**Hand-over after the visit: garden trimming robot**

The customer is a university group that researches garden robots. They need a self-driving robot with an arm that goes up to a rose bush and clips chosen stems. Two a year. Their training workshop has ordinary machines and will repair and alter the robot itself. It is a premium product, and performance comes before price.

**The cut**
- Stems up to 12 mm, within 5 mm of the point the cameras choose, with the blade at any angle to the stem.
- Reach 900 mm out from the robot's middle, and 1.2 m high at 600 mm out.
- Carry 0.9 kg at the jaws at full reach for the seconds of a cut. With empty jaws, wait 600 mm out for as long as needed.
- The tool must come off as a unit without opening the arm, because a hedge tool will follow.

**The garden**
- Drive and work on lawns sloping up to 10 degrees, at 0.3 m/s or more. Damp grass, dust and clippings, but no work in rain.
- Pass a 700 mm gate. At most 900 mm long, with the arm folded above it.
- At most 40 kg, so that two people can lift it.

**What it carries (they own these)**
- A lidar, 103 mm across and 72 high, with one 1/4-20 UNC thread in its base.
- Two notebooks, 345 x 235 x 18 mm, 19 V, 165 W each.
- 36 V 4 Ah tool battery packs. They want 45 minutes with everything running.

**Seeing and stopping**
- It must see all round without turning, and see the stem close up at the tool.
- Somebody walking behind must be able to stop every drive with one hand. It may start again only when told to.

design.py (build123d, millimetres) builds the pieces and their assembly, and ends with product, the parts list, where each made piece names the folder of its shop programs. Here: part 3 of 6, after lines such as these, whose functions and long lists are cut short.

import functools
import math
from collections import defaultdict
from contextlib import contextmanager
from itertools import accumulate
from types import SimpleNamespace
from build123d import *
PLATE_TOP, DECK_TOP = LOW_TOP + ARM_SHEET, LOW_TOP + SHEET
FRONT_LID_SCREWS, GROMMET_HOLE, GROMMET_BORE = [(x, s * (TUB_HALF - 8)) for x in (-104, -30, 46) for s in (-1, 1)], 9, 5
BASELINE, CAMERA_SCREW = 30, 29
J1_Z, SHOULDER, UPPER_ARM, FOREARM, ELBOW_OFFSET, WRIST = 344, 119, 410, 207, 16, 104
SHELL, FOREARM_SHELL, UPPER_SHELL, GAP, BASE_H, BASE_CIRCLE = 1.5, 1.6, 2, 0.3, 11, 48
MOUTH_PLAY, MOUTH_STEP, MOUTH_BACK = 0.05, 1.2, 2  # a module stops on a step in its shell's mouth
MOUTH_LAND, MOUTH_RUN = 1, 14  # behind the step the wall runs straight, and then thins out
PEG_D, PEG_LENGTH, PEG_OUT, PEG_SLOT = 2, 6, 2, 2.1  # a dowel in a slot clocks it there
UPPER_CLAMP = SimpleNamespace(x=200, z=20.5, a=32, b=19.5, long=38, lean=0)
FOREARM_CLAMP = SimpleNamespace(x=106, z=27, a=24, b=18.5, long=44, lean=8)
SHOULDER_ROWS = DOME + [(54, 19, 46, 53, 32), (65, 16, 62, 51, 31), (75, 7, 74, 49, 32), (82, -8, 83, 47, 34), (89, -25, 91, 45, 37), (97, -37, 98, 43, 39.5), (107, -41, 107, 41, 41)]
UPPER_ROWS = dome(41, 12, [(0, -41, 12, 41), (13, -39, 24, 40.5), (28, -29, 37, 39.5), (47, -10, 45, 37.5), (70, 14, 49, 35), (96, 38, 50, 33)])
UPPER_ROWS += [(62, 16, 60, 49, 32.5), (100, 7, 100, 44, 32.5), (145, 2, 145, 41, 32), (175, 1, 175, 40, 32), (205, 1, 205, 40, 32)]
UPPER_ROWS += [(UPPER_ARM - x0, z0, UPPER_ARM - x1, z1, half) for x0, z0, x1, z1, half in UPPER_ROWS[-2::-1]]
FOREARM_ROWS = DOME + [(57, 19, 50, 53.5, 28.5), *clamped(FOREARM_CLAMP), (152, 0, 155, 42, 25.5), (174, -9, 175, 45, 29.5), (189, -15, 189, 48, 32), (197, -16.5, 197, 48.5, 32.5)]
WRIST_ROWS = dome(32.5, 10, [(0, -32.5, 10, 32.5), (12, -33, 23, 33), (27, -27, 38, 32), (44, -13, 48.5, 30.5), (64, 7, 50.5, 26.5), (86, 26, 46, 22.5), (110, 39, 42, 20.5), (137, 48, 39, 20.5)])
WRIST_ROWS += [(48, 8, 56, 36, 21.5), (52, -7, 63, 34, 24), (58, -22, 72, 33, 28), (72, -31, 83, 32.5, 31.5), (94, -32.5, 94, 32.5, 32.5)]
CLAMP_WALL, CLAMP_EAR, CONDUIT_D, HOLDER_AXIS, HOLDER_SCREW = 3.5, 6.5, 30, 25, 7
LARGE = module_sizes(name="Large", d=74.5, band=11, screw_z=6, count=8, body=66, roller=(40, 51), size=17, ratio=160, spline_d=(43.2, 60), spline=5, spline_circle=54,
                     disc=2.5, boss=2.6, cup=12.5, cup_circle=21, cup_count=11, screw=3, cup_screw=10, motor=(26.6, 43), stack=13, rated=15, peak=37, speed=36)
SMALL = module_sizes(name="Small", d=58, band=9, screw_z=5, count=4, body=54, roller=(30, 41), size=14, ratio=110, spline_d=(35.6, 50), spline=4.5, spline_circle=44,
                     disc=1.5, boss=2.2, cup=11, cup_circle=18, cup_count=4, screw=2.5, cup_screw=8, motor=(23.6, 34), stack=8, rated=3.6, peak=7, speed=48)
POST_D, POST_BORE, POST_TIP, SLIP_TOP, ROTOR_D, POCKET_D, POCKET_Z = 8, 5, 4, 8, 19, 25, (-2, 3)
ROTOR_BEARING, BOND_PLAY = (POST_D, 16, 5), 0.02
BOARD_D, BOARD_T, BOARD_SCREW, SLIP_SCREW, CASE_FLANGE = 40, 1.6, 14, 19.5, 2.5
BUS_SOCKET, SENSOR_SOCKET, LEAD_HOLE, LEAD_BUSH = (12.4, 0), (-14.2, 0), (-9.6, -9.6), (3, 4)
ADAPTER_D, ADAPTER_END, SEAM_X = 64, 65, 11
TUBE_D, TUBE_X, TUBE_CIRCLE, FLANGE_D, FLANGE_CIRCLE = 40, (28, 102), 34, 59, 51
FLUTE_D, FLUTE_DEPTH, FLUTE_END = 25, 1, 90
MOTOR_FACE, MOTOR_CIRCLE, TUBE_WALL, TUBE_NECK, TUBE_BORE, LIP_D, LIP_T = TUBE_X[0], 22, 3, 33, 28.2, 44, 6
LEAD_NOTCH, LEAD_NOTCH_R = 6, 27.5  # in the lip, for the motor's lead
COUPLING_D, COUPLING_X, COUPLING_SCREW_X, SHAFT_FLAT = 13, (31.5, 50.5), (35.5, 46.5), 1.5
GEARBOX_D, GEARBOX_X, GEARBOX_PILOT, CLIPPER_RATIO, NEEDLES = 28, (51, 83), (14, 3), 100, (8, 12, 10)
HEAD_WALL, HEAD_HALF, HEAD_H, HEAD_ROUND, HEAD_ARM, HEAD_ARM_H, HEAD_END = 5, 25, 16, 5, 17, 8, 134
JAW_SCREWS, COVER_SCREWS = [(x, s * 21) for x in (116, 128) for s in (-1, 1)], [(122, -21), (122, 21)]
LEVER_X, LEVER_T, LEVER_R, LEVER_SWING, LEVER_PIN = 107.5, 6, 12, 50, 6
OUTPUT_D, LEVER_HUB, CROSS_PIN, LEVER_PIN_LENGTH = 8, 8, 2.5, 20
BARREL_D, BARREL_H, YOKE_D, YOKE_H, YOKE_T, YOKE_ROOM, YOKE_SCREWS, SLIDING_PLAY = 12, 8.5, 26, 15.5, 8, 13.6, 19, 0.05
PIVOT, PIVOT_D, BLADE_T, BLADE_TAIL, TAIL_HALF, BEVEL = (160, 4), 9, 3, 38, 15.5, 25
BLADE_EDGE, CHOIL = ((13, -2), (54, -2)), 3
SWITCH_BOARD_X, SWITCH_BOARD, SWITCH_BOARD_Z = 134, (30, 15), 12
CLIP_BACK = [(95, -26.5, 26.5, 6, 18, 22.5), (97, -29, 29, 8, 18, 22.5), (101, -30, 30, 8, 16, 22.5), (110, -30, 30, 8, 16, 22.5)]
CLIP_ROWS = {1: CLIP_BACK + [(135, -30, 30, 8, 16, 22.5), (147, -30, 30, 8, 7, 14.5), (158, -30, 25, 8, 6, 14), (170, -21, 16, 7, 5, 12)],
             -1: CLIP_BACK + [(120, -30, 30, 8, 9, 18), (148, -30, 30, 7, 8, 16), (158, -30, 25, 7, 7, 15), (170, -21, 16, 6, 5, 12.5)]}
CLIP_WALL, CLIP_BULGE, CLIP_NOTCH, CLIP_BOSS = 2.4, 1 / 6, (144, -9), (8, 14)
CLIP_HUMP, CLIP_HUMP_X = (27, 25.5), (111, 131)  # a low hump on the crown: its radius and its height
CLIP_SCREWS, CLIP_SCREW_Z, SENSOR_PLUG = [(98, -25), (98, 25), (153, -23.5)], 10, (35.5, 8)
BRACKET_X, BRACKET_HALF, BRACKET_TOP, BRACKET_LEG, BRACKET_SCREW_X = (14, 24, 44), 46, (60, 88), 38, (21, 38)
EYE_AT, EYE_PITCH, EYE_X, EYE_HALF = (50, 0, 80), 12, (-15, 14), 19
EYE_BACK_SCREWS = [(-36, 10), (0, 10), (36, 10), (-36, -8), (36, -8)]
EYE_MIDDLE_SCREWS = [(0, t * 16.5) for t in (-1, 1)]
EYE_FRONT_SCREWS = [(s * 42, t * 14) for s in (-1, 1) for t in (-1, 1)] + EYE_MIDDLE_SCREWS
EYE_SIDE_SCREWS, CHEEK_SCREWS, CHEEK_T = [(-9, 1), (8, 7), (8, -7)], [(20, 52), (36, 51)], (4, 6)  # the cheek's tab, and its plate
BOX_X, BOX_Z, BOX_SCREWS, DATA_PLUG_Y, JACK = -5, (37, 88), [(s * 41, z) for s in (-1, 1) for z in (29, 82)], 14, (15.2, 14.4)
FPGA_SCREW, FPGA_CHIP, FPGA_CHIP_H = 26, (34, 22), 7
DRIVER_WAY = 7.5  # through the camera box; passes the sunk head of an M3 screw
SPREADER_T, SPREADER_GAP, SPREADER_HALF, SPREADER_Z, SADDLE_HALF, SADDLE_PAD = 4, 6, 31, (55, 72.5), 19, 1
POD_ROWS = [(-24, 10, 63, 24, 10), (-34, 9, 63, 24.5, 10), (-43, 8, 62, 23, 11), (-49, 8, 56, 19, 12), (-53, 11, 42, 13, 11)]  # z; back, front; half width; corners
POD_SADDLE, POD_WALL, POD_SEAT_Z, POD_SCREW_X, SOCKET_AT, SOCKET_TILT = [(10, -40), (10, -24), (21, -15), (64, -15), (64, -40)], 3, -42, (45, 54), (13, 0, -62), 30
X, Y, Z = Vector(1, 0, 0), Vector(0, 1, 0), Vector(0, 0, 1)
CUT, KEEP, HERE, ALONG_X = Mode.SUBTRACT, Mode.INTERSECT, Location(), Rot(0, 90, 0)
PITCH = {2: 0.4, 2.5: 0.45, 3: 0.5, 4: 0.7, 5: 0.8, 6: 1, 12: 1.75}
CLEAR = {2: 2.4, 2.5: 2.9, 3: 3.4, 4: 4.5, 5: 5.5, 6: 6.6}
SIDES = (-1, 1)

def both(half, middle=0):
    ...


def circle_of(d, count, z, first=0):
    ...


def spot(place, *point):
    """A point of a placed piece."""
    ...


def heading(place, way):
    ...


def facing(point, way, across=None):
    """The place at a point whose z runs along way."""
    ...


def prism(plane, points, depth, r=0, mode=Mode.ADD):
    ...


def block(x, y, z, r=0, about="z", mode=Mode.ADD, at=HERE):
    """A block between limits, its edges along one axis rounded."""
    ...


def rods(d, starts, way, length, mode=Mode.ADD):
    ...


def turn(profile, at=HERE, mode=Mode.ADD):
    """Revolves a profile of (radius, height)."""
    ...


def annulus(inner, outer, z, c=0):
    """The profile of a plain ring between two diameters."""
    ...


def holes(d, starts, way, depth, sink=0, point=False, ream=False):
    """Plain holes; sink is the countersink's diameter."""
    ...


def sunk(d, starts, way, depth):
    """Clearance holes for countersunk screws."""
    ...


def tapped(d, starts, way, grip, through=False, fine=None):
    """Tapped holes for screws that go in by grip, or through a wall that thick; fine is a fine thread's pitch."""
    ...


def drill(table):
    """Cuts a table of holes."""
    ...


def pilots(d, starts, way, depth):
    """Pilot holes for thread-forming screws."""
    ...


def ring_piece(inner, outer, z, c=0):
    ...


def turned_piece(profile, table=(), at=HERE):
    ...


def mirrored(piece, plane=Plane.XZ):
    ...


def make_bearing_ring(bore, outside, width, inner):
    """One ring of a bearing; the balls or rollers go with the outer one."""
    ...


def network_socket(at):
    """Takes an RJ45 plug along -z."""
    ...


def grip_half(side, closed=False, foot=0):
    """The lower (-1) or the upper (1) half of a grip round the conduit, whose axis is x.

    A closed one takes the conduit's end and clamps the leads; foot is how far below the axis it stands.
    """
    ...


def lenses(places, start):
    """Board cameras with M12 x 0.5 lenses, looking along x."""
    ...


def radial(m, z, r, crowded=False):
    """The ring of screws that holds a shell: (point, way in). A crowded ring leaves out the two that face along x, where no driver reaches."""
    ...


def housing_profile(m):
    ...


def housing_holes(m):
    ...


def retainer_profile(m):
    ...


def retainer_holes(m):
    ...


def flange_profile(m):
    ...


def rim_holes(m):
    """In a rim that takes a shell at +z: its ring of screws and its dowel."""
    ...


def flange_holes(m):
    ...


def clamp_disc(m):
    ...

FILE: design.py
def case_profile(m):
    bore, flange, front = m.motor[1] / 2 + 0.02, m.spline_d[1] / 2 - 0.01, m.gear_z[0]
    return [(5, m.wall_z[0], 0.3), (bore + 2, m.wall_z[0], 0.5), (bore + 2, front - CASE_FLANGE), (flange, front - CASE_FLANGE, 0.3), (flange, front, 0.3), (bore, front, 0.3),
            (bore, m.stator_z[0]), (bore - 1.2, m.stator_z[0]), (bore - 1.2, m.wall_z[1]), (5, m.wall_z[1])]


def board_screws(z):
    return circle_of(2 * BOARD_SCREW, 2, z, 90)


def case_holes(m):
    """The motor's leads pass the case's back in a bush."""
    return (holes(CLEAR[m.screw], circle_of(m.spline_circle, m.count, m.gear_z[0]), -Z, CASE_FLANGE)
            + tapped(2, board_screws(m.wall_z[0]), Z, 3, through=True) + holes(LEAD_BUSH[1], [(LEAD_HOLE[0], -LEAD_HOLE[1], m.wall_z[0])], Z, 3))


POST_HOLES = holes(1.5, [(POST_D / 2, 0, 0.2)], -X, 2.5)  # passes the output encoder's lead


def post_profile(m):
    back, seat = m.wall_z[0], (POST_D - BOND_PLAY) / 2
    return [(POST_BORE / 2, back - 1), (6, back - 1, 0.3), (6, back), (4.98, back), (4.98, m.rotor_z, 0.3), (seat, m.rotor_z), (seat, m.rotor_z + 10),
            (POST_D / 2 - 0.02, m.rotor_z + 10.5), (POST_D / 2 - 0.02, POST_TIP, 0.4), (POST_BORE / 2, POST_TIP)]


def rotor_profile(m):
    r, seat = ROTOR_D / 2, (ROTOR_BEARING[1] + BOND_PLAY) / 2
    return [(seat, m.rotor_z, 0.3), (r - 0.02, m.rotor_z, 0.3), (r - 0.02, m.stator_z[1]), (r + 1, m.stator_z[1]), (r + 1, m.gear_z[0]), (r - 0.02, m.gear_z[0]),
            (r - 0.02, m.gear_z[1], 0.3), (7, m.gear_z[1]), (7, m.rotor_z + 10), (seat, m.rotor_z + 10)]


def circular_spline(m):
    return turned_piece(annulus(*m.spline_d, m.gear_z, 0.3), holes(CLEAR[m.screw], circle_of(m.spline_circle, m.count, m.gear_z[0]), Z, m.spline))


def flexspline(m):
    r, boss = m.spline_d[0] / 2 - 0.05, m.cup_circle / 2 + 3.2
    return turned_piece([(6, m.cup_z, 0.3), (boss, m.cup_z), (boss, m.cup_z - 0.6), (r, m.cup_z - 0.6, 0.4), (r, m.gear_z[0] + 0.2), (r - 0.7, m.gear_z[0] + 0.2), (r - 0.7, m.cup_z - 1.3),
                         (boss, m.cup_z - 1.3), (boss, m.cup_z - m.boss), (6, m.cup_z - m.boss)], holes(CLEAR[m.screw], circle_of(m.cup_circle, m.cup_count, m.cup_z), -Z, m.boss))


def wave_generator(m):
    return ring_piece(ROTOR_D, m.spline_d[0] - 1.6, m.gear_z, 0.3)


def stator(m):
    """Laminated ring with twelve wound teeth."""
    with BuildPart() as piece:
        turn(annulus(*m.motor, m.stator_z, 0.3))
        with Locations((0, 0, sum(m.stator_z) / 2)), PolarLocations(m.motor[0] / 2 + 1, 12, 15):
            Box(4, 1, m.stack, mode=CUT)
    return piece.part


def rotor_magnet(m):
    return ring_piece(ROTOR_D, m.motor[0] - 0.6, m.stator_z, 0.3)


def joint_seal(m):
    with BuildPart() as seal:
        Torus(m.roller[0] / 2 + 2.25, 0.75)
    return seal.part


def joint_ring(m):
    """Slit band over the screws: it grips the shell at -z and clears the one at +z."""
    with BuildPart() as ring:
        grip, outside, clear = m.collar - 0.25, m.collar + 1.35, m.collar + 0.35
        turn([(grip, -m.band + 0.3), (outside, -m.band + 0.3, 0.3), (outside, m.band - 0.4, 0.3), (clear, m.band - 0.4), (clear, -GAP), (grip, -GAP - 0.6)])
        block((0, m.d), both(0.4), both(m.band), mode=CUT)
    return ring.part


def make_large_housing():
    return turned_piece(housing_profile(LARGE), housing_holes(LARGE))


def make_small_housing():
    return turned_piece(housing_profile(SMALL), housing_holes(SMALL))


def make_large_retainer():
    return turned_piece(retainer_profile(LARGE), retainer_holes(LARGE))


def make_small_retainer():
    return turned_piece(retainer_profile(SMALL), retainer_holes(SMALL))


def make_large_flange():
    return turned_piece(flange_profile(LARGE), flange_holes(LARGE))


def make_small_flange():
    return turned_piece(flange_profile(SMALL), flange_holes(SMALL))


def make_large_clamp_disc():
    return clamp_disc(LARGE)


def make_small_clamp_disc():
    return clamp_disc(SMALL)


def make_large_motor_case():
    return turned_piece(case_profile(LARGE), case_holes(LARGE))


def make_small_motor_case():
    return turned_piece(case_profile(SMALL), case_holes(SMALL))


def make_large_post():
    return turned_piece(post_profile(LARGE), POST_HOLES)


def make_small_post():
    return turned_piece(post_profile(SMALL), POST_HOLES)


def make_large_rotor_shaft():
    return turned_piece(rotor_profile(LARGE))


def make_small_rotor_shaft():
    return turned_piece(rotor_profile(SMALL))


def make_large_joint_ring():
    return joint_ring(LARGE)


def make_small_joint_ring():
    return joint_ring(SMALL)


def make_motor_encoder_ring():
    """Its stripes are read by light, so the rotor's magnet beside it does no harm"""
    return ring_piece(ROTOR_D, 23, (0, 1.2))


def make_motor_encoder_head():
    return ring_piece(11, 24, (0, 1.2))


def make_output_encoder_ring():
    return ring_piece(11, POCKET_D - 0.05, (POCKET_Z[0], POCKET_Z[0] + 1), 0.3)


def make_output_encoder_head():
    return ring_piece(POST_D, 22, (POCKET_Z[0] + 1.5, POCKET_Z[0] + 3))


def make_slip_ring_hub():
    """A cup on the post's tip; its leads leave inward, down the post."""
    return turned_piece([(POST_D / 2, 1.5, 0.3), (6.5, 1.5), (6.5, SLIP_TOP - 0.5), (0, SLIP_TOP - 0.5), (0, POST_TIP + 2), (POST_BORE / 2, POST_TIP + 2), (POST_BORE / 2, POST_TIP), (POST_D / 2, POST_TIP)])


def make_slip_ring_case():
    with BuildPart() as case:
        with BuildSketch(Plane.XY.offset(POCKET_Z[1])):
            SlotCenterToCenter(2 * SLIP_SCREW, 5)
        extrude(amount=1.5)
        turn(annulus(0, POCKET_D - 0.1, (1.5, SLIP_TOP), 0.3))
        drill(holes(13.1, [(0, 0, 0)], Z, 10) + holes(2.2, circle_of(2 * SLIP_SCREW, 2, 0), Z, 10))
    return case.part


def make_board_spacer():
    return ring_piece(2.2, 4, (0, 2))


def make_lead_bush():
    return ring_piece(LEAD_BUSH[0], LEAD_BUSH[1] - 0.04, (-1.5, 3))


def make_joint_board():
    with BuildPart() as board:
        turn(annulus(POST_BORE, BOARD_D, (0, BOARD_T)))
        drill(holes(2.2, board_screws(0), Z, BOARD_T) + holes(LEAD_BUSH[0] + 0.2, [(*LEAD_HOLE, 0)], Z, BOARD_T))
    return board.part


# ---------------------------------------------------------------- links
def even(rows, count):
    """Rows at even steps, on curves through the given ones that never overshoot them."""
    steps = [(math.dist(a[:2], b[:2]) + math.dist(a[2:4], b[2:4])) / 2 for a, b in zip(rows, rows[1:])]
    rates = [[(v - u) / h for u, v in zip(a, b)] for a, b, h in zip(rows, rows[1:], steps)]
    slopes = [rates[0], *([2 * p * q / (p + q) if p * q > 0 else 0 for p, q in zip(a, b)] for a, b in zip(rates, rates[1:])), rates[-1]]
    out = []
    for i in range(count):
        s, k = i * sum(steps) / (count - 1), 0
        while k < len(steps) - 1 and s > steps[k]:
            s, k = s - steps[k], k + 1
        t, h = s / steps[k], steps[k]
        out.append([(1 + 2 * t) * (1 - t) ** 2 * a + t * (1 - t) ** 2 * h * p + t * t * (3 - 2 * t) * b + t * t * (t - 1) * h * q
                    for a, b, p, q in zip(rows[k], rows[k + 1], slopes[k], slopes[k + 1])])
    return out


def inset(rows, wall, rims):
    """The sections of the room inside a shell; toward each mouth the wall grows to that rim."""
    def walls(i):
        run = [0, *accumulate(math.dist(a[i:i + 2], b[i:i + 2]) for a, b in zip(rows, rows[1:]))]
        return [wall + sum((rim - wall) * max(1 - far / MOUTH_RUN, 0) ** 2 for rim, far in zip(rims, (s, run[-1] - s))) for s in run]

    out = []
    for k, (row, *thick) in enumerate(zip(rows, walls(0), walls(2))):
        inner, outer = Vector(*row[:2]), Vector(*row[2:4])
        ways, flare = [(outer - inner).normalized(), (inner - outer).normalized()], 0
        if 0 < k < len(rows) - 1:
            runs = [Vector(*rows[k + 1][i:i + 2]) - Vector(*rows[k - 1][i:i + 2]) for i in (0, 2)]
            ways, flare = [Z.cross(runs[0]).normalized(), runs[1].cross(Z).normalized()], 2 * (rows[k + 1][4] - rows[k - 1][4]) / (runs[0] + runs[1]).length
        inner, outer = inner + ways[0] * thick[0], outer + ways[1] * thick[1]
        out.append((inner.X, inner.Y, outer.X, outer.Y, row[4] - sum(thick) / 2 * math.hypot(1, flare)))
    return out


def skin(rows, side):
    """One side of a link: a smooth face through half ovals that fan round from a joint's mouth into the link."""
    def half_oval(x0, z0, x1, z1, half):
        middle, u, v, step = Vector(x0 + x1, 0, z0 + z1) / 2, Vector(x0 - x1, 0, z0 - z1) / 2, Y * side * half, math.pi / 8
        points = [middle + u * math.cos(k * step) + v * math.sin(k * step) for k in range(9)]
        return Wire([Edge.make_spline(points, [v * step, v * -step], parameters=list(range(9)), scale=False)])

    return Shell.make_loft([half_oval(*row) for row in rows]).face()


def walled(outside, inside, mouths):
    """The wall between two skins: it is flat at the seam, and runs on straight to each collar."""
    faces = [outside, inside]
    for edge in outside.edges():
        other = min(inside.edges(), key=lambda e: (e @ 0 - edge @ 0).length + (e @ 1 - edge @ 1).length)
        rim = Face(Wire([edge, other, *(Edge.make_line(edge @ t, other @ t) for t in (0, 1))]))
        if abs((edge @ 0.5).Y) < SHELL:
            faces.append(rim)
            continue
        way = heading(min(mouths, key=lambda at: (at.position - (edge @ 0 + edge @ 1) / 2).length), -Z)
        faces += Solid.extrude(rim, way * MOUTH_LAND).faces().sort_by(Axis((0, 0, 0), way))[1:]
    return Solid(Shell(faces)).fix()


def mouth_profile(m):
    """The collar that slides over half a module, from the joint's gap along +z."""
    bore = m.r + MOUTH_PLAY / 2
    return [(bore, GAP, 0.4), (m.collar, GAP), (m.collar, m.band), (bore, m.band)]


def peg_slot(m, at):
    block((m.r - 1, m.collar + 1), both(PEG_SLOT / 2), (0, m.screw_z + PEG_D / 2 + 0.5), mode=CUT, at=at * Rot(0, 0, 90 / m.count))


def end_mouth(x, z=0):
    return Pos(x, 0, z) * Rot(0, -90, 0)


FLIP = Rot(180, 0, 0)
FOOT_LENGTH, FOOT_R = J1_Z - PLATE_TOP - BASE_H, 41
# Two flush push-pull sockets of size 1B (M12 x 1) sit on a flat, where the foot's wall is thick
FOOT_FLAT, FOOT_FLAT_Z, FOOT_BAND, SOCKET_THREAD, SOCKET_DEEP, ELBOW_PLUG = 40.2, (12, 48), 52, 12, 14, (18, 28)
FOOT_SOCKETS = {"supply": facing((0, -FOOT_FLAT, 20), -Y, -Z), "USB": facing((0, -FOOT_FLAT, 40), -Y, Z)}  # z points out, x the way that the lead leaves


def link_sizes(rows, mouths, count=30, wall=SHELL):
    rims = [row[4] - m.r + MOUTH_STEP for row, (m, _) in zip((rows[0], rows[-1]), mouths)]
    return SimpleNamespace(rows=even(rows, count), room=inset(even(rows, count), wall, rims), mouths=mouths)

LINKS = {
    "shoulder": link_sizes(SHOULDER_ROWS, [(LARGE, HERE), (LARGE, end_mouth(SHOULDER))], 31),
    "upper arm": link_sizes(UPPER_ROWS, [(LARGE, HERE), (LARGE, Pos(UPPER_ARM, 0, 0) * Rot(0, 0, 180))], 61, UPPER_SHELL),
    "forearm": link_sizes(FOREARM_ROWS, [(LARGE, HERE), (SMALL, end_mouth(FOREARM, ELBOW_OFFSET))], 30, FOREARM_SHELL),
    "wrist": link_sizes(WRIST_ROWS, [(SMALL, HERE), (SMALL, end_mouth(WRIST))], 31),
}


def link_skins(name, side):
    """The outside and the inside of a link's half."""
    return skin(LINKS[name].rows, side), skin(LINKS[name].room, side)


def mouth_holes(m, at, crowded=False):
    return [h for p, way in radial(m, m.screw_z, m.collar + 0.3, crowded) for h in holes(CLEAR[3], [spot(at, *p)], heading(at, way), 4, sink=7.6)]


def crowded(name, at):
    return name == "shoulder" and at is HERE


def link_holes(name, side):
    return [h for m, at in LINKS[name].mouths for h in mouth_holes(m, at, crowded(name, at)) if h["at"].Y * side > 0]


def slotted(at, side):
    """Whether the dowel's slot of a mouth lies in the half on that side."""
    return heading(at, Y).Y * side > 0


def half_collar(m, slot, fewer):
    """The half of a collar that has the dowel's slot, or the other; it is bored and drilled after welding."""
    with BuildPart() as collar:
        turn(mouth_profile(m))
        peg_slot(m, HERE)
        drill(mouth_holes(m, HERE, fewer))
        split(bisect_by=Plane.ZX, keep=Keep.TOP if slot else Keep.BOTTOM)
    return collar.part


def link_half(name, side):
    """Half a shell, at +y or -y of its seam."""
    wall = walled(*link_skins(name, side), [at for _, at in LINKS[name].mouths])
    collars = [at * half_collar(m, slotted(at, side), crowded(name, at)) for m, at in LINKS[name].mouths]
    with BuildPart() as half:
        add(wall)
        add(collars)
    return half.part


def foot_profile():
    """A tube with a mouth at each end."""
    *collar, seat = mouth_profile(LARGE)
    step, back = LARGE.r - MOUTH_STEP, LARGE.band + MOUTH_BACK
    end = [(FOOT_R - SHELL, back), (step, back), (step, LARGE.band), seat, *collar, (FOOT_R, LARGE.band, 0.3)]
    return [(r, FOOT_BAND) for r, _ in end[:2]] + end[2:] + [(r, FOOT_LENGTH - z, *edge) for r, z, *edge in reversed(end)]


FOOT_MOUTHS = (HERE, Pos(0, 0, FOOT_LENGTH) * FLIP)
FOOT_HOLES = [h for at in FOOT_MOUTHS for h in mouth_holes(LARGE, at)] + tapped(SOCKET_THREAD, [at.position for at in FOOT_SOCKETS.values()], Y, 5, through=True, fine=1)


def make_foot_shell():
    with BuildPart() as shell:
        turn(foot_profile())
        for at in FOOT_MOUTHS:
            peg_slot(LARGE, at)
        block(both(FOOT_R), (-FOOT_R, -FOOT_FLAT), FOOT_FLAT_Z, mode=CUT)
        drill(FOOT_HOLES)
    return shell.part


def make_foot_socket():
    """The origin lies under its flange."""
    r = SOCKET_THREAD / 2
    return turned_piece([(0, -SOCKET_DEEP), (r - 1, -SOCKET_DEEP), (r - 1, -9), (r, -9), (r, 0), (r + 1, 0), (r + 1, 1.5, 0.5), (4.5, 1.5), (4.5, -8), (0, -8)])


def make_foot_plug():
    """Elbow plug, drawn in its socket."""
    out, long = ELBOW_PLUG
    with BuildPart() as plug:
        turn([(0, -8), (4.51, -8, 0.4), (4.51, 1.5), (6, 1.5), (6, out - 6.5), (0, out - 6.5)])
        block(both(6.5), both(6.5), both(6.5, out), 2, "y")
        turn([(0, 6), (5.5, 6), (5.5, long - 10), (3.5, long), (0, long)], Pos(0, 0, out) * ALONG_X)
    return plug.part


def make_left_shoulder_shell():
    return link_half("shoulder", 1)


def make_right_shoulder_shell():
    return link_half("shoulder", -1)


def make_upper_arm_shell():
    """Both halves are alike: one is turned end for end."""
    return link_half("upper arm", 1)


def make_left_forearm_shell():
    return link_half("forearm", 1)


def make_right_forearm_shell():
    return link_half("forearm", -1)


def make_left_wrist_shell():
    return link_half("wrist", 1)


def make_right_wrist_shell():
    return link_half("wrist", -1)


ARM_BASE = [(0, -BASE_H), (LARGE.collar - 0.4, -BASE_H, 0.5), (LARGE.collar - 0.4, 0, 0.5), (LARGE.r, 0), (LARGE.r, LARGE.band, 0.6), (LARGE.r - 6, LARGE.band, 0.3), (LARGE.r - 6, 2), (0, 2)]
CONTROLLER_SCREWS = circle_of(24, 2, -BASE_H)
ARM_BASE_HOLES = rim_holes(LARGE) + tapped(5, circle_of(BASE_CIRCLE, 4, -BASE_H, 45), Z, BASE_H + 2, through=True) + sunk(3, CONTROLLER_SCREWS, Z, BASE_H + 2)


def make_arm_base():
    return turned_piece(ARM_BASE, ARM_BASE_HOLES)


def make_arm_controller():
    with BuildPart() as controller:
        block(both(24), both(12), (2, 82), 3)
        drill(holes(3, circle_of(24, 2, 2), Z, 8))
    return controller.part


def clamp_bolts(c, side):
    return [(x, side * (c.a + CLAMP_WALL + 3.6)) for x in both(c.long / 2 - 7)]


def clamp_half(c):
    """Half a split clamp round a link; the conduit's holder goes on its pad."""
    with BuildPart() as half:
        with BuildSketch(Plane.YZ):
            Ellipse(c.a + CLAMP_WALL, c.b + CLAMP_WALL)
            Rectangle(2 * (c.a + CLAMP_WALL + 7.2), 2 * CLAMP_EAR)
            with Locations((0, c.b + 1)):
                Rectangle(20, 2 * CLAMP_WALL)
            Ellipse(c.a + 0.02, c.b + 0.02, mode=CUT)
        extrude(amount=c.long / 2, both=True)
        split(bisect_by=Plane.XY.offset(0.4), keep=Keep.TOP)
        pilots(2.9, [(*p, 0) for p in clamp_bolts(c, -1)], Z, CLAMP_EAR)
        drill(holes(CLEAR[3], [(*p, 0) for p in clamp_bolts(c, 1)], Z, CLAMP_EAR) + holes(CLEAR[3], [(x, 0, c.b - 0.5) for x in both(HOLDER_SCREW)], Z, 6, sink=7.3))
    return half.part


def make_upper_clamp_half():
    return clamp_half(UPPER_CLAMP)


def make_forearm_clamp_half():
    return clamp_half(FOREARM_CLAMP)


def make_conduit_grip():
    """Holds the conduit's upper end fast on the forearm."""
    with BuildPart() as grip:
        add(grip_half(-1, foot=HOLDER_AXIS))
        pilots(3, [(x, 0, -HOLDER_AXIS) for x in both(HOLDER_SCREW)], Z, 7.5)
    return grip.part


def make_grip_cap():
    return grip_half(1)


def make_conduit_holder():
    """On the upper arm the conduit only glides, so that the loop at the elbow pays out what the base winds up."""
    with BuildPart() as holder:
        block(both(12), both(10), (0, 14))
        rods(CONDUIT_D + 10, [(-12, 0, HOLDER_AXIS)], X, 24)
        turn([(0, -12), (CONDUIT_D / 2 + 2.5, -12), (CONDUIT_D / 2 + 0.6, -6), (CONDUIT_D / 2 + 0.6, 6), (CONDUIT_D / 2 + 2.5, 12), (0, 12)], Pos(0, 0, HOLDER_AXIS) * ALONG_X, CUT)
        pilots(3, [(x, 0, 0) for x in both(HOLDER_SCREW)], Z, 7.5)
    return holder.part


# ---------------------------------------------------------------- clipper
def round_x(d, count, x, first=0):
    """Points round the tool's axis, from the top on."""
    return [(x, v, u) for u, v, _ in circle_of(d, count, 0, first)]


def inward(point):
    return -Vector(0, *tuple(point)[1:]).normalized()


FLANGE_BACK, MOTOR_LEAD_X, ADAPTER_PANEL = ADAPTER_END - TUBE_WALL, 24, 4.5
SPIGOT = SimpleNamespace(r=SMALL.r - MOUTH_STEP, collar=ADAPTER_D / 2, band=7.8, screw_z=4.5, count=SMALL.count)  # of the tool ring, in the adapter
SEAM = Pos(0, 0, SEAM_X - GAP)
TOOL_RING = [(SMALL.r + MOUTH_PLAY / 2, GAP, 0.4), (ADAPTER_D / 2, GAP, 0.3), (ADAPTER_D / 2, SEAM_X, 0.3), (SPIGOT.r - MOUTH_PLAY / 2, SEAM_X), (SPIGOT.r - MOUTH_PLAY / 2, SEAM_X - GAP + SPIGOT.band, 0.6),
             (SMALL.r - 6, SEAM_X - GAP + SPIGOT.band, 0.3), (SMALL.r - 6, SMALL.band), (SMALL.r + MOUTH_PLAY / 2, SMALL.band)]
ADAPTER = [(SPIGOT.r, SEAM_X, 0.4), (ADAPTER_D / 2, SEAM_X, 0.3), (ADAPTER_D / 2, ADAPTER_END, 1), (FLANGE_D / 2 + 0.06, ADAPTER_END, 0.3), (FLANGE_D / 2 + 0.06, FLANGE_BACK),
           (LIP_D / 2, FLANGE_BACK, 0.3), (LIP_D / 2, FLANGE_BACK - LIP_T, 0.3), (SPIGOT.r, FLANGE_BACK - LIP_T)]
ADAPTER_WALL = ADAPTER_D / 2 - SPIGOT.r + 0.1
NOTCH_ENDS = [(FLANGE_BACK, 0, -r) for r in (LIP_D / 2 - LEAD_NOTCH / 2 - 1, LEAD_NOTCH_R - LEAD_NOTCH / 2)]
TOOL_RING_HOLES = ([h for p in round_x(ADAPTER_D, SMALL.count, SMALL.screw_z, 45) for h in holes(CLEAR[3], [p], inward(p), 3.2, sink=7.2)]
                   + [dict(h, at=spot(ALONG_X * SEAM, *h["at"]), way=heading(ALONG_X, h["way"])) for h in rim_holes(SPIGOT)])
ADAPTER_HOLES = ([h for p in round_x(ADAPTER_D, SPIGOT.count, SEAM_X - GAP + SPIGOT.screw_z, 45) for h in holes(CLEAR[3], [p], inward(p), ADAPTER_WALL + 0.1, sink=7.2)]
                 + [h for s in SIDES for h in tapped(3, [(x, s * ADAPTER_D / 2, 0) for x in BRACKET_SCREW_X], -s * Y, ADAPTER_WALL, through=True)]
                 + tapped(3, [(x, 0, -ADAPTER_D / 2) for x in POD_SCREW_X], Z, ADAPTER_WALL, through=True) + holes(GROMMET_HOLE, [(MOTOR_LEAD_X, 0, -ADAPTER_D / 2)], Z, ADAPTER_WALL + 0.6)
                 + tapped(3, round_x(FLANGE_CIRCLE, 4, FLANGE_BACK, 45), -X, LIP_T, through=True))
TUBE = [(6, MOTOR_FACE, 0.3), (TUBE_NECK / 2, MOTOR_FACE, 0.5), (TUBE_NECK / 2, FLANGE_BACK), (FLANGE_D / 2, FLANGE_BACK, 0.3), (FLANGE_D / 2, ADAPTER_END, 0.3), (TUBE_D / 2, ADAPTER_END),
        (TUBE_D / 2, TUBE_X[1], 0.5), (TUBE_BORE / 2, TUBE_X[1], 0.5), (TUBE_BORE / 2, MOTOR_FACE + TUBE_WALL), (6, MOTOR_FACE + TUBE_WALL)]
TUBE_HOLES = (holes(CLEAR[3], round_x(MOTOR_CIRCLE, 3, MOTOR_FACE), X, TUBE_WALL) + sunk(3, round_x(FLANGE_CIRCLE, 4, ADAPTER_END, 45), -X, TUBE_WALL)
              + tapped(3, round_x(TUBE_CIRCLE, 4, TUBE_X[1], 45), -X, 5) + holes(4, [(x, 0, -TUBE_NECK / 2) for x in COUPLING_SCREW_X], Z, 3))  # these two reach the coupling's screws
FLUTES = round_x(TUBE_D + FLUTE_D - 2 * FLUTE_DEPTH, 4, ADAPTER_END, 45)


def make_tool_ring():
    """Goes over the last joint's flange, and carries the adapter on its spigot."""
    with BuildPart() as ring:
        turn(TOOL_RING, ALONG_X)
        peg_slot(SMALL, ALONG_X)
        drill(TOOL_RING_HOLES)
    return ring.part


def make_tool_adapter():
    """A cup that takes the tool ring at its back, and the tube's flange in its front. The motor's lead passes the lip in a notch."""
    with BuildPart() as adapter:
        turn(ADAPTER, ALONG_X)
        peg_slot(SPIGOT, ALONG_X * SEAM)
        with BuildSketch(Plane.YZ.offset(FLANGE_BACK)):
            with Locations((0, (NOTCH_ENDS[0][2] + NOTCH_ENDS[1][2]) / 2)):
                SlotCenterToCenter(math.dist(*NOTCH_ENDS), LEAD_NOTCH, 90)
        extrude(amount=-LIP_T, mode=CUT)
        drill(ADAPTER_HOLES)
    return adapter.part


def make_tool_tube():
    """Holds the motor at its back and the head in its front."""
    with BuildPart() as tube:
        turn(TUBE, ALONG_X)
        rods(FLUTE_D, FLUTES, X, FLUTE_END - ADAPTER_END, CUT)
        drill(TUBE_HOLES)
    return tube.part


def make_clipper_stator():
    return turned_piece([(2.05, MOTOR_FACE - 18), (17, MOTOR_FACE - 18), (17, MOTOR_FACE - 6), (21.5, MOTOR_FACE - 6), (21.5, MOTOR_FACE, 0.4), (5.98, MOTOR_FACE), (5.98, MOTOR_FACE + 3), (2.05, MOTOR_FACE + 3)],
                        holes(3, round_x(MOTOR_CIRCLE, 3, MOTOR_FACE), -X, 6), ALONG_X)


def flatted_shaft(profile):
    """A shaft with a flat where it lies in the coupling."""
    with BuildPart() as shaft:
        turn(profile, ALONG_X)
        block((COUPLING_X[0] + 1, COUPLING_X[1] - 1), both(3), (-3, -SHAFT_FLAT), mode=CUT)
    return shaft.part


def make_clipper_rotor():
    back, end = MOTOR_FACE - 21, COUPLING_X[0] + 8
    return flatted_shaft([(0, back), (21.4, back, 1), (21.4, MOTOR_FACE - 6.5), (17.4, MOTOR_FACE - 6.5), (17.4, back + 2.8), (1.99, back + 2.8), (1.99, end, 0.3), (0, end)])


COUPLING_SCREWS = [(x, 0, -COUPLING_D / 2) for x in COUPLING_SCREW_X]


def make_clipper_coupling():
    with BuildPart() as coupling:
        turn(annulus(4.02, COUPLING_D, COUPLING_X, 0.3), ALONG_X)
        for x in (-1.5, 0, 1.5):
            turn(annulus(8, COUPLING_D + 1, both(0.3, sum(COUPLING_X) / 2 + x)), ALONG_X, CUT)
        rods(3, COUPLING_SCREWS, Z, COUPLING_D / 2, CUT)
    return coupling.part


def make_clipper_gearbox():
    (back, front), pilot, nose, bore = GEARBOX_X, GEARBOX_PILOT[0] / 2 - 0.02, GEARBOX_X[1] + GEARBOX_PILOT[1] - 0.2, OUTPUT_D / 2 + 0.05
    return turned_piece([(2.05, back), (GEARBOX_D / 2, back, 0.5), (GEARBOX_D / 2, front, 0.3), (pilot, front), (pilot, nose, 0.3), (bore, nose), (bore, front - 8), (8, front - 8), (8, back + 4), (2.05, back + 4)],
                        holes(3, round_x(MOTOR_CIRCLE, 4, front), -X, 7), ALONG_X)


def make_gearbox_input():
    start, back = COUPLING_X[1] - 8, GEARBOX_X[0]
    return flatted_shaft([(0, start), (1.99, start, 0.3), (1.99, back + 4.1), (7.9, back + 4.1), (7.9, back + 13), (0, back + 13)])


def make_gearbox_output():
    back, front = GEARBOX_X
    with BuildPart() as output:
        turn([(0, back + 13.3), (7.9, back + 13.3), (7.9, front - 8.1), (OUTPUT_D / 2 - 0.01, front - 8.1), (OUTPUT_D / 2 - 0.01, LEVER_X + LEVER_T, 0.3), (0, LEVER_X + LEVER_T)], ALONG_X)
        rods(CROSS_PIN, [(LEVER_X + LEVER_T / 2, -OUTPUT_D, 0)], Y, 2 * OUTPUT_D, CUT)
    return output.part


def make_needle_bearing():
    return ring_piece(NEEDLES[0] + 0.02, NEEDLES[1], (0, NEEDLES[2]), 0.3)


HEAD_FACE, HEAD_UNDER = TUBE_X[1] + HEAD_WALL, -BLADE_T - HEAD_ARM_H
HEAD_SPIGOT = TUBE_BORE - 0.05
HEAD_BORE = holes(NEEDLES[1] - 0.02, [(GEARBOX_X[1], 0, 0)], X, HEAD_FACE - GEARBOX_X[1], ream=True)
HEAD_HOLES = (sunk(3, round_x(TUBE_CIRCLE, 4, HEAD_FACE, 45), -X, HEAD_WALL) + sunk(3, round_x(MOTOR_CIRCLE, 4, HEAD_FACE), -X, HEAD_FACE - GEARBOX_X[1])
              + tapped(3, [(*p, -BLADE_T) for p in JAW_SCREWS + COVER_SCREWS], -Z, HEAD_ARM_H, through=True))


def make_clipper_head():
    """Closes the tube, holds the gearbox and its shaft's two bearings in its spigot, and carries the counter blade on two arms"""
    with BuildPart() as head:
        block((TUBE_X[1], HEAD_FACE), both(HEAD_HALF), both(HEAD_H), HEAD_ROUND, "x")
        rods(HEAD_SPIGOT, [(GEARBOX_X[1], 0, 0)], X, TUBE_X[1] - GEARBOX_X[1])
        for s in SIDES:
            block((HEAD_FACE, HEAD_END), both((HEAD_HALF - HEAD_ARM) / 2, s * (HEAD_HALF + HEAD_ARM) / 2), (HEAD_UNDER, -BLADE_T))
        rods(GEARBOX_PILOT[0], [(GEARBOX_X[1], 0, 0)], X, GEARBOX_PILOT[1], CUT)
        drill(HEAD_BORE + HEAD_HOLES)
    return head.part


LEVER_HOLES = (holes(CROSS_PIN - 0.02, [(0, LEVER_HUB + 0.1, LEVER_T / 2)], -Y, 2 * LEVER_HUB + 0.2, ream=True) + holes(OUTPUT_D, [(0, 0, LEVER_T)], -Z, LEVER_T, ream=True)
               + holes(LEVER_PIN - 0.02, [(LEVER_R, 0, LEVER_T)], -Z, LEVER_T, ream=True))


def make_clipper_lever(drilled=True):
    """Drawn flat, its arm along x."""
    with BuildPart() as lever:
        with BuildSketch():
            with BuildLine():
                ThreePointArc((0, LEVER_HUB), (-LEVER_HUB, 0), (0, -LEVER_HUB))
                Line((0, -LEVER_HUB), (LEVER_R, -5.5))
                ThreePointArc((LEVER_R, -5.5), (LEVER_R + 5.5, 0), (LEVER_R, 5.5))
                Line((LEVER_R, 5.5), (0, LEVER_HUB))
            make_face()
        extrude(amount=LEVER_T)
        if drilled:
            drill(LEVER_HOLES)
    return lever.part


# Both blades are drawn about the pivot, shut.
def tail_angle(lever):
    """How far the blade stands from where it is with the lever upright."""
    return math.degrees(math.asin((PIVOT[1] + LEVER_R * math.sin(math.radians(lever))) / math.hypot(BLADE_TAIL, PIVOT[1])) - math.atan2(PIVOT[1], BLADE_TAIL))


BLADE_SWING = tail_angle(LEVER_SWING) - tail_angle(-LEVER_SWING)
TAIL = Rot(0, 0, tail_angle(-LEVER_SWING)) * Pos(-BLADE_TAIL, -PIVOT[1], 0)
YOKE_FEET = [(0, y, 0) for y in both(YOKE_SCREWS / 2)]
BLADE_HOLES = holes(PIVOT_D, [(0, 0, BLADE_T)], -Z, BLADE_T, ream=True) + sunk(4, [spot(TAIL, *p) for p in YOKE_FEET], Z, BLADE_T)
YOKE = [(BARREL_D / 2, 0, 0.3), (YOKE_D / 2, 0, 0.3), (YOKE_D / 2, YOKE_H, 5), (0, YOKE_H), (0, YOKE_ROOM), (BARREL_D / 2, YOKE_ROOM)]
YOKE_HOLES = tapped(4, YOKE_FEET, Z, 7)
BARREL = annulus(0, BARREL_D - SLIDING_PLAY, both(BARREL_H / 2), 0.3)
BARREL_HOLES = holes(LEVER_PIN + 0.1, [(-BARREL_D / 2, 0, 0)], X, BARREL_D, ream=True)


def make_tail_yoke():
    """A bridge on the blade's tail; the barrel turns and slides between its two legs"""
    with BuildPart() as yoke:
        turn(YOKE)
        block(both(YOKE_T / 2), both(YOKE_D), (0, YOKE_H), mode=KEEP)
        drill(YOKE_HOLES)
    return yoke.part


def make_slide_barrel():
    """Rides on the lever's pin, greased, and bears on the yoke with its flanks"""
    return turned_piece(BARREL, BARREL_HOLES)


def blade_outline():
    half = [(6, TAIL_HALF), (-1.5, TAIL_HALF), (-5.5, TAIL_HALF - 5)]
    tail = [tuple(spot(TAIL, x, y, 0))[:2] for x, y in [(x, -y) for x, y in half] + half[::-1]]
    heel, edge = BLADE_EDGE[0]
    with BuildSketch() as outline:
        with BuildLine():
            Line((49, edge), (heel + CHOIL, edge))
            ThreePointArc((heel + CHOIL, edge), (heel, edge + CHOIL), (heel - CHOIL, edge))  # the bevel runs out in a round choil
            Line((heel - CHOIL, edge), (10, -4))
            ThreePointArc((10, -4), (4, -10), (-5, -11))
            Polyline((-5, -11), *tail, (-2, 12))
            ThreePointArc((-2, 12), (26, 12.5), (49, edge))
        make_face()
    return outline.sketch


def make_blade(finished=True):
    (x0, y), (x1, _) = BLADE_EDGE
    wide = BLADE_T / math.tan(math.radians(BEVEL))
    with BuildPart() as blade:
        extrude(blade_outline(), BLADE_T, dir=Z)
        if finished:
            prism(Plane.YZ.offset(x0), [(y, 0), (y, BLADE_T), (y + wide, BLADE_T)], x1 - x0, mode=CUT)
            drill(BLADE_HOLES)
    return blade.part


COUNTER_HOLES = sunk(3, [(x - PIVOT[0], y - PIVOT[1], BLADE_T) for x, y in JAW_SCREWS], -Z, BLADE_T) + holes(5.1, [(0, 0, BLADE_T)], -Z, BLADE_T)


def make_counter_blade(drilled=True):
    back, crotch = JAW_SCREWS[0][0] - 6 - PIVOT[0], HEAD_END - 10 - PIVOT[0]
    left, right, arm = HEAD_HALF + 1 - PIVOT[1], -HEAD_HALF - 1 - PIVOT[1], 10
    with BuildPart() as jaw:
        with BuildSketch():
            with BuildLine():
                Polyline((10, -17), (-12, -19), (-26, right), (back, right), (back, right + arm), (crotch, right + arm), (crotch, left - arm), (back, left - arm), (back, left), (-20, left), (6, 10), (11, 2))
                ThreePointArc((11, 2), (30, -0.5), (49, 2))
                Line((49, 2), (50, -2))
                ThreePointArc((50, -2), (32, -12.5), (10, -17))
            make_face()
        extrude(amount=BLADE_T, dir=Z)
        if drilled:
            drill(COUNTER_HOLES)
    return jaw.part


PIVOT_BUSH = [(2.55, 0), (PIVOT_D / 2 - 0.02, 0, 0.3), (PIVOT_D / 2 - 0.02, BLADE_T + 0.05), (7.5, BLADE_T + 0.05), (7.5, 10, 0.8), (2.55, 10)]


def make_pivot_bush():
    return turned_piece(PIVOT_BUSH)


def make_switch_board():
    with BuildPart() as board:
        block(both(SWITCH_BOARD[0] / 2), both(SWITCH_BOARD[1] / 2), (0, BOARD_T))
    return board.part


CLIP_ROOM = [(101.8, -25.3), (108, -25.3), (109.5, -27.4), (146, -27.4), (149, -19), (168, -19), (168, 15), (149, 27.4), (109.5, 27.4), (108, 25.3), (101.8, 25.3)]


def cover_skin(side, wall=0):
    """The upper (1) or the lower (-1) cover as a solid, or the room that lies a wall inside it: two flanks, round shoulders and a flat crown."""
    with BuildPart() as solid:
        for x, left, right, flank, shoulder, crown in CLIP_ROWS[side]:
            left, right, flank, shoulder, crown = left + wall, right - wall, side * (flank - wall / 2), shoulder - wall / 2, side * (crown - wall)
            bulge = side * CLIP_BULGE * math.hypot(shoulder, crown - flank)
            with BuildSketch(Plane.YZ.offset(x)):
                with BuildLine():
                    Polyline((right, flank), (right, 0), (left, 0), (left, flank))
                    SagittaArc((left, flank), (left + shoulder, crown), bulge)
                    Line((left + shoulder, crown), (right - shoulder, crown))
                    SagittaArc((right - shoulder, crown), (right, flank), bulge)
                make_face()
        loft(ruled=True)
    return solid.part


def cover_half(side):
    """What both covers share: the room for head and lever, the tube's seat and the blades' slot."""
    with BuildPart() as room:
        add(cover_skin(side, CLIP_WALL))
        prism(Plane.XY.offset(-TUBE_D), CLIP_ROOM, 2 * TUBE_D, mode=KEEP)
        block(both(HEAD_WALL / 2 + 0.2, TUBE_X[1] + HEAD_WALL / 2), both(HEAD_HALF + 0.3), both(HEAD_H + 0.3), HEAD_ROUND, "x")
    with BuildPart() as half:
        add(cover_skin(side))
        add(room.part, mode=CUT)
        rods(TUBE_D + 0.3, [(FLUTE_END, 0, 0)], X, TUBE_X[1] - FLUTE_END, CUT)
        block((140, 180), (-19, 32), both(BLADE_T + 0.6), mode=CUT)
    return half.part


def cover_hump():
    (r, high), (start, end) = CLIP_HUMP, CLIP_HUMP_X
    with BuildPart() as hump:
        turn([(0, start), (r - 4, start), (r, start + 2), (r, end), (r - 4, end + 6), (0, end + 6)], Pos(0, 0, high - r) * ALONG_X)
        block(CLIP_HUMP_X[:1] + (end + 6,), both(r), (CLIP_BACK[0][-1] - 1, high), mode=KEEP)
    return hump.part


def make_upper_clipper_cover():
    (back, side), (y, z), top = CLIP_NOTCH, SENSOR_PLUG, CLIP_BACK[0][-1]
    with BuildPart() as cover:
        block((back - 2, 180), (side - 2, 32), (BLADE_T + 0.6, top))
        for s in SIDES:  # guides for the switch board
            block((SWITCH_BOARD_X - BOARD_T - 1.5, SWITCH_BOARD_X + 2), both(2, s * (SWITCH_BOARD[0] / 2 + 1)), (SWITCH_BOARD_Z - SWITCH_BOARD[1] / 2, top))
        add(cover_skin(1, CLIP_WALL / 2), mode=KEEP)
        add(cover_half(1))
        block((back, 180), (side, 32), (0, top), mode=CUT)  # the notch in which the pivot shows
        add(cover_hump())
        for p in CLIP_SCREWS[:2]:
            turn([(0, 2), (CLIP_BOSS[0] / 2, 2, 2), (CLIP_BOSS[0] / 2, CLIP_BOSS[1], 0.3), (0, CLIP_BOSS[1])], Pos(*p))
        block((CLIP_ROOM[0][0], CLIP_ROOM[1][0]), both(CLIP_ROOM[-1][1]), (0, CLIP_BOSS[1]), mode=CUT)  # the bosses clear the head
        block((SWITCH_BOARD_X - BOARD_T - 0.1, SWITCH_BOARD_X), both(SWITCH_BOARD[0] / 2 + 0.1), (0, SWITCH_BOARD_Z + SWITCH_BOARD[1] / 2), mode=CUT)
        block((HEAD_FACE + 1, HEAD_FACE + 18), (26, y + 5.5), both(6, z), 2, "x")
        rods(7, [(HEAD_FACE + 1, y, z)], X, 9, CUT)
        block((HEAD_FACE + 8, HEAD_FACE + 16), (20, y + 2), both(2.5, z), mode=CUT)
        drill(holes(CLEAR[3], [(*p, 0) for p in CLIP_SCREWS], Z, CLIP_SCREW_Z) + holes(5.8, [(*p, CLIP_SCREW_Z) for p in CLIP_SCREWS], Z, 20))
    return cover.part


def make_lower_clipper_cover():
    with BuildPart() as cover:
        rods(9, [(*p, HEAD_UNDER) for p in COVER_SCREWS], -Z, 10)
        add(cover_skin(-1, CLIP_WALL / 2), mode=KEEP)
        add(cover_half(-1))
        drill(holes(CLEAR[3], [(*p, HEAD_UNDER) for p in COVER_SCREWS], -Z, 3) + holes(6, [(*p, HEAD_UNDER - 3) for p in COVER_SCREWS], -Z, 10))
        pilots(2.9, [(*p, 0) for p in CLIP_SCREWS], -Z, 10)
    return cover.part


def make_sensor_plug():
    """M8 plug; it goes in along -z."""
    return turned_piece([(0, -6), (3.45, -6, 0.3), (3.45, 0), (4.5, 0), (4.5, 16), (2.5, 24), (0, 24)])


FPGA_TOOL_AT = Pos(BRACKET_X[0] - 2, 0, 62) * Rot(0, 0, 180)
SPREADER_X = spot(FPGA_TOOL_AT, BOARD_T + SPREADER_GAP + SPREADER_T, 0, 0).X


def make_heat_spreader():
    """Leads the tool FPGA's 5 W through two gap pads into the tool ring, at 2.5 K/W. Drawn flat: x is the tool's y, y its z"""
    r, (waist, top) = ADAPTER_D / 2 + SADDLE_PAD, SPREADER_Z
    foot = math.sqrt(r ** 2 - SADDLE_HALF ** 2)
    half = [(SADDLE_HALF, foot), (SADDLE_HALF, BOX_Z[0] + 3), (SPREADER_HALF, waist), (SPREADER_HALF, top)]
    with BuildPart() as spreader:
        with BuildSketch():
            with BuildLine():
                Polyline(*half, *[(-y, z) for y, z in reversed(half)])
                ThreePointArc((-SADDLE_HALF, foot), (0, r), half[0])
            make_face()
            with Locations(*[(y, FPGA_TOOL_AT.position.Z) for y in both(FPGA_SCREW)]):
                Circle(CLEAR[2.5] / 2, mode=CUT)
        extrude(amount=SPREADER_T, dir=Z)
    return spreader.part


def make_chip_pad():
    with BuildPart() as pad:
        block((FPGA_CHIP_H, BOARD_T + SPREADER_GAP), both(FPGA_CHIP[0] / 2), both(FPGA_CHIP[1] / 2 - 1))
    return pad.part


def make_saddle_pad():
    with BuildPart() as pad:
        turn(annulus(ADAPTER_D, ADAPTER_D + 2 * SADDLE_PAD, (0, SPREADER_T)))
        block(both(SADDLE_HALF), (0, ADAPTER_D), (0, SPREADER_T), mode=KEEP)
    return pad.part


def make_camera_bracket():
    back, step, front = BRACKET_X
    half = [(BRACKET_LEG, -8), (BRACKET_LEG, 8), (BRACKET_HALF, 21), (BRACKET_HALF, BRACKET_TOP[0])]
    with BuildPart() as bracket:
        prism(Plane.YZ.offset(back), half + [(-y, z) for y, z in reversed(half)], front - back)
        block((back, step), both(BRACKET_HALF), BRACKET_TOP)
        with BuildSketch(Plane.YZ.offset(front)):  # crossed ribs stand in a recess
            with Locations((0, 40)):
                Rectangle(2 * BRACKET_HALF - 6, 34)
            Circle(ADAPTER_D / 2 + 3, mode=CUT)
            with Locations((-21, 42), (21, 42)):
                for angle in (0, 36, -36):
                    Rectangle(56, 1.6, rotation=angle, mode=CUT)
            Rectangle(1.6, 120, mode=CUT)
        extrude(amount=-2, mode=CUT)
        rods(ADAPTER_D + 0.1, [(back, 0, 0)], X, front - back, CUT)
        block((back, front), both(ADAPTER_D / 2 + 0.05), (-10, 0), mode=CUT)
        prism(Plane.XZ.offset(-BRACKET_HALF), [(back, -8), (back + 5, -8), (back, -3)], 2 * BRACKET_HALF, mode=CUT)
        rods(5, [spot(FPGA_TOOL_AT, 0, y, 0) for y in both(FPGA_SCREW)], X, 2)
        pilots(2.2, [spot(FPGA_TOOL_AT, 0, y, 0) for y in both(FPGA_SCREW)], X, 7)
        pilots(3, [(back, *p) for p in BOX_SCREWS], X, 8)
        block((back, step), both(7), (73, 78), mode=CUT)  # way for the ribbon cable
        for s in SIDES:
            legs = [(x, s * BRACKET_LEG, 0) for x in BRACKET_SCREW_X]
            drill(holes(CLEAR[3], legs, -s * Y, 7) + holes(6, legs, -s * Y, 3))
            pilots(3, [(x, s * BRACKET_HALF, z) for x, z in CHEEK_SCREWS], -s * Y, 8)
    return bracket.part


EYE = Pos(*EYE_AT) * Rot(0, EYE_PITCH, 0)
EYE_FLOOR = EYE_X[0] + 2.5


def make_camera_housing():
    with BuildPart() as housing:
        block(EYE_X, both(BRACKET_HALF), both(EYE_HALF))
        fillet(housing.edges().filter_by(Axis.Y).group_by(Axis.X)[0], 4)
        block((EYE_FLOOR, EYE_X[1]), both(39), both(EYE_HALF - 3), 3, "x", CUT)
        rods(4.4, [(EYE_FLOOR, *p) for p in EYE_MIDDLE_SCREWS], X, EYE_X[1] - EYE_FLOOR)
        rods(8, [(EYE_X[0] - 2.5, *p) for p in EYE_BACK_SCREWS], X, 3)
        for z in {z for _, z in EYE_BACK_SCREWS}:
            block((EYE_X[0] - 1.5, EYE_X[0]), both(BRACKET_HALF - 1), both(0.8, z))
        for y, z in EYE_BACK_SCREWS[:3]:
            block((EYE_X[0] - 1.5, EYE_X[0]), both(0.8, y), (EYE_BACK_SCREWS[-1][1] if y else -2, z))
        drill(holes(CLEAR[2.5], [(EYE_FLOOR, *p) for p in EYE_BACK_SCREWS], -X, 3) + holes(5, [(EYE_FLOOR - 2.5, *p) for p in EYE_BACK_SCREWS], -X, 3))
        block((EYE_X[0] - 1, EYE_FLOOR), both(7), (-7, -2), mode=CUT)  # way for the ribbon cable
        pilots(2.2, [(EYE_X[1], *p) for p in EYE_FRONT_SCREWS], -X, 6)
        for s in SIDES:
            pilots(3, [(x, s * BRACKET_HALF, z) for x, z in EYE_SIDE_SCREWS], -s * Y, 7)
    return housing.part


def make_tool_cameras():
    """Two stereo pairs on one board, with threaded standoffs behind it."""
    with BuildPart() as cameras:
        block((EYE_FLOOR + 5, EYE_FLOOR + 5 + BOARD_T), both(38.6), both(14), 3, "x")
        lenses([(s * y, z) for s in SIDES for y, z in ((BASELINE / 2, 7.5), (28, -7.5))], EYE_FLOOR + 5 + BOARD_T)
        rods(5, [(EYE_FLOOR, *p) for p in EYE_BACK_SCREWS], X, 5)
        drill(holes(2.5, [(EYE_FLOOR, *p) for p in EYE_BACK_SCREWS], X, 5))
    return cameras.part


def make_camera_window():
    with BuildPart() as window:
        with BuildSketch():
            RectangleRounded(2 * BRACKET_HALF - 0.4, 2 * EYE_HALF, 2)
            with Locations(*EYE_FRONT_SCREWS):
                Circle(1.3, mode=CUT)
        extrude(amount=2)
    return window.part


CHEEK_HOLES = (CHEEK_SCREWS, [tuple(spot(EYE, x, 0, z))[::2] for x, z in EYE_SIDE_SCREWS])


def make_right_cheek():
    """A plate on the camera housing, which steps down to a tab on the bracket."""
    corner = lambda x, z: tuple(spot(EYE, x, 0, z))[::2]
    plate = [corner(x, s * (EYE_HALF + 1)) for x, s in ((EYE_X[0] - 1, -1), (EYE_X[1] + 3, -1), (EYE_X[1] + 3, 1), (EYE_X[0] - 1, 1))]
    tab = [(BRACKET_X[0] + 0.5, 45), (42, 44), (42, 69), (BRACKET_X[0] + 0.5, 69)]
    with BuildPart() as cheek:
        for outline, thick in zip((tab, plate), CHEEK_T):
            prism(Plane.XZ.offset(BRACKET_HALF), outline, thick, 3)
        for places, thick in zip(CHEEK_HOLES, CHEEK_T):
            drill(holes(CLEAR[3], [(x, -BRACKET_HALF - thick, z) for x, z in places], Y, thick, sink=5.8))
    return cheek.part


def make_left_cheek():
    return mirrored(make_right_cheek())


DATA_PLUG = facing((BOX_X + 1, DATA_PLUG_Y, BOX_Z[1] - 0.2 - JACK[1] / 2), -X, Y)


def make_network_jack():
    """Stands on the tool's FPGA board, and takes an RJ45 plug along -z."""
    with BuildPart() as jack:
        block(both(JACK[0] / 2), both(JACK[1] / 2), (BOX_X + 1 - FPGA_TOOL_AT.position.X + BOARD_T, 0))
        network_socket(HERE)
    return jack.part

def make_camera_box():
    front = BRACKET_X[0]
    with BuildPart() as box:
        block((BOX_X, front), both(BRACKET_HALF), BOX_Z)
        for s in SIDES:
            prism(Plane.YZ.offset(BOX_X), [(s * BRACKET_HALF, 24), (s * 36, 24), (s * 28, BOX_Z[0]), (s * BRACKET_HALF, BOX_Z[0])], front - BOX_X)
        block((BOX_X + 3.5, front), both(36), (BOX_Z[0] + 2, BOX_Z[1] - 2), mode=CUT)
        block((SPREADER_X - 0.4, front), both(SADDLE_HALF + 0.5), (BOX_Z[0], BOX_Z[0] + 2), mode=CUT)  # passes the heat spreader
        for s in SIDES:  # a driver's ways to the tool ring's two upper screws, walled off from the board
            rods(DRIVER_WAY + 3, [(SMALL.screw_z, s * 34, 34)], Vector(0, s, 1), 10)
            rods(DRIVER_WAY, [(SMALL.screw_z, s * 30, 30)], Vector(0, s, 1), 40, CUT)
        with BuildSketch(Plane.YZ.offset(BOX_X)):  # a grid of ribs
            with Locations((0, 58)), GridLocations(16, 13, 5, 3):
                Rectangle(14.6, 11.6)
        extrude(amount=1.4, mode=CUT)
        drill(holes(CLEAR[3], [(BOX_X, *p) for p in BOX_SCREWS], X, front - BOX_X, sink=5.8))
        block(both(JACK[0] / 2 + 0.3), both(JACK[1] / 2 + 0.3), (BOX_X - front, 2), mode=CUT, at=DATA_PLUG)
    return box.part


SOCKET_PLACE = Pos(*SOCKET_AT) * Rot(0, 180 + SOCKET_TILT, 0)


def make_connector_pod():
    """A saddle round the adapter's underside, and on it a round belly that runs out into the socket's neck."""
    with BuildPart() as belly:
        for z, back, front, half, r in POD_ROWS:
            with BuildSketch(Plane.XY.offset(z)), Locations(((back + front) / 2, 0)):
                RectangleRounded(front - back, 2 * half, r)
        loft()
    with BuildPart() as pod:
        rods(ADAPTER_D + 2 * POD_WALL, [(0, 0, 0)], X, ADAPTER_END)
        prism(Plane.XZ.offset(-ADAPTER_D), POD_SADDLE, 2 * ADAPTER_D, 3, KEEP)
        fillet(pod.faces().filter_by(GeomType.CYLINDER).sort_by(SortBy.AREA)[-1].edges(), POD_WALL / 2)
        add(belly.part)
        turn([(0, 0), (13, 0, 1), (16, -26), (0, -26)], SOCKET_PLACE)
        rods(ADAPTER_D + 0.05, [(0, 0, 0)], X, 70, CUT)
        block((POD_ROWS[0][1] + 4, POD_SCREW_X[0] - 5), both(12), (POD_SEAT_Z, -20), 6, mode=CUT)
        turn([(0, 1), (8.2, 1), (8.2, -3), (11, -3), (11, -45), (0, -45)], SOCKET_PLACE, CUT)
        seats = [(x, 0, POD_SEAT_Z) for x in POD_SCREW_X]
        drill(holes(CLEAR[3], seats, Z, 15) + holes(6.5, seats, -Z, 15))
    return pod.part


def make_tool_socket():
    """M16 round connector with its plug."""
    with BuildPart() as socket:
        turn([(0, -9), (8, -9), (8, 0), (10.5, 0), (10.5, 16, 1), (8.5, 16), (8.5, 40), (5, 52), (0, 52)])
        rods(5, circle_of(24.6, 10, 3), Z, 13, CUT)  # flutes for the fingers
    return socket.part


def make_tool_socket_nut():
    return ring_piece(16, 20.5, (-7, -3), 0.4)


# ---------------------------------------------------------------- list of pieces
BLUE, BLACK, PALE, TEAL, SLATE = "#5b86e3 plastic", "#18181a plastic", "#cfd4d8 plastic", "#12a39b plastic", "#6d7c9e plastic"
SILVER, STEEL, GREEN, SLATE_PAINT = "aluminium", "stainless steel", "#1f7a3a plastic", "#6d7c9e paint"
PROFILE, PLATE, BAR, STRONG = "aluminium 6063-T6", "aluminium 5052-H32", "aluminium 6061-T6", "aluminium 7075-T6"
PRINTED = "PETG"


def made(maker, material, finish, **more):
    return maker, dict(folder=maker.__name__[5:], material=material, finish=finish, **more)


def bought(maker, name, finish=None, material=None, grams=None, **more):
    given = dict(bought=name, finish=finish, material=material, grams=grams, **more)
    return maker, {key: value for key, value in given.items() if value is not None}


def thread(d, starts, way, depth, male=False, pitch=None):
    return [{"male": male, "d": d, "pitch": pitch or PITCH[d], "from": list(Vector(p)), "to": list(Vector(p) + Vector(way) * depth)} for p in starts]


def bearing_pieces(name, label, sizes, **more):
    return {f"{name} {ring} ring": bought(functools.partial(make_bearing_ring, *sizes, ring == "inner"), label, **more) for ring in ("inner", "outer")}
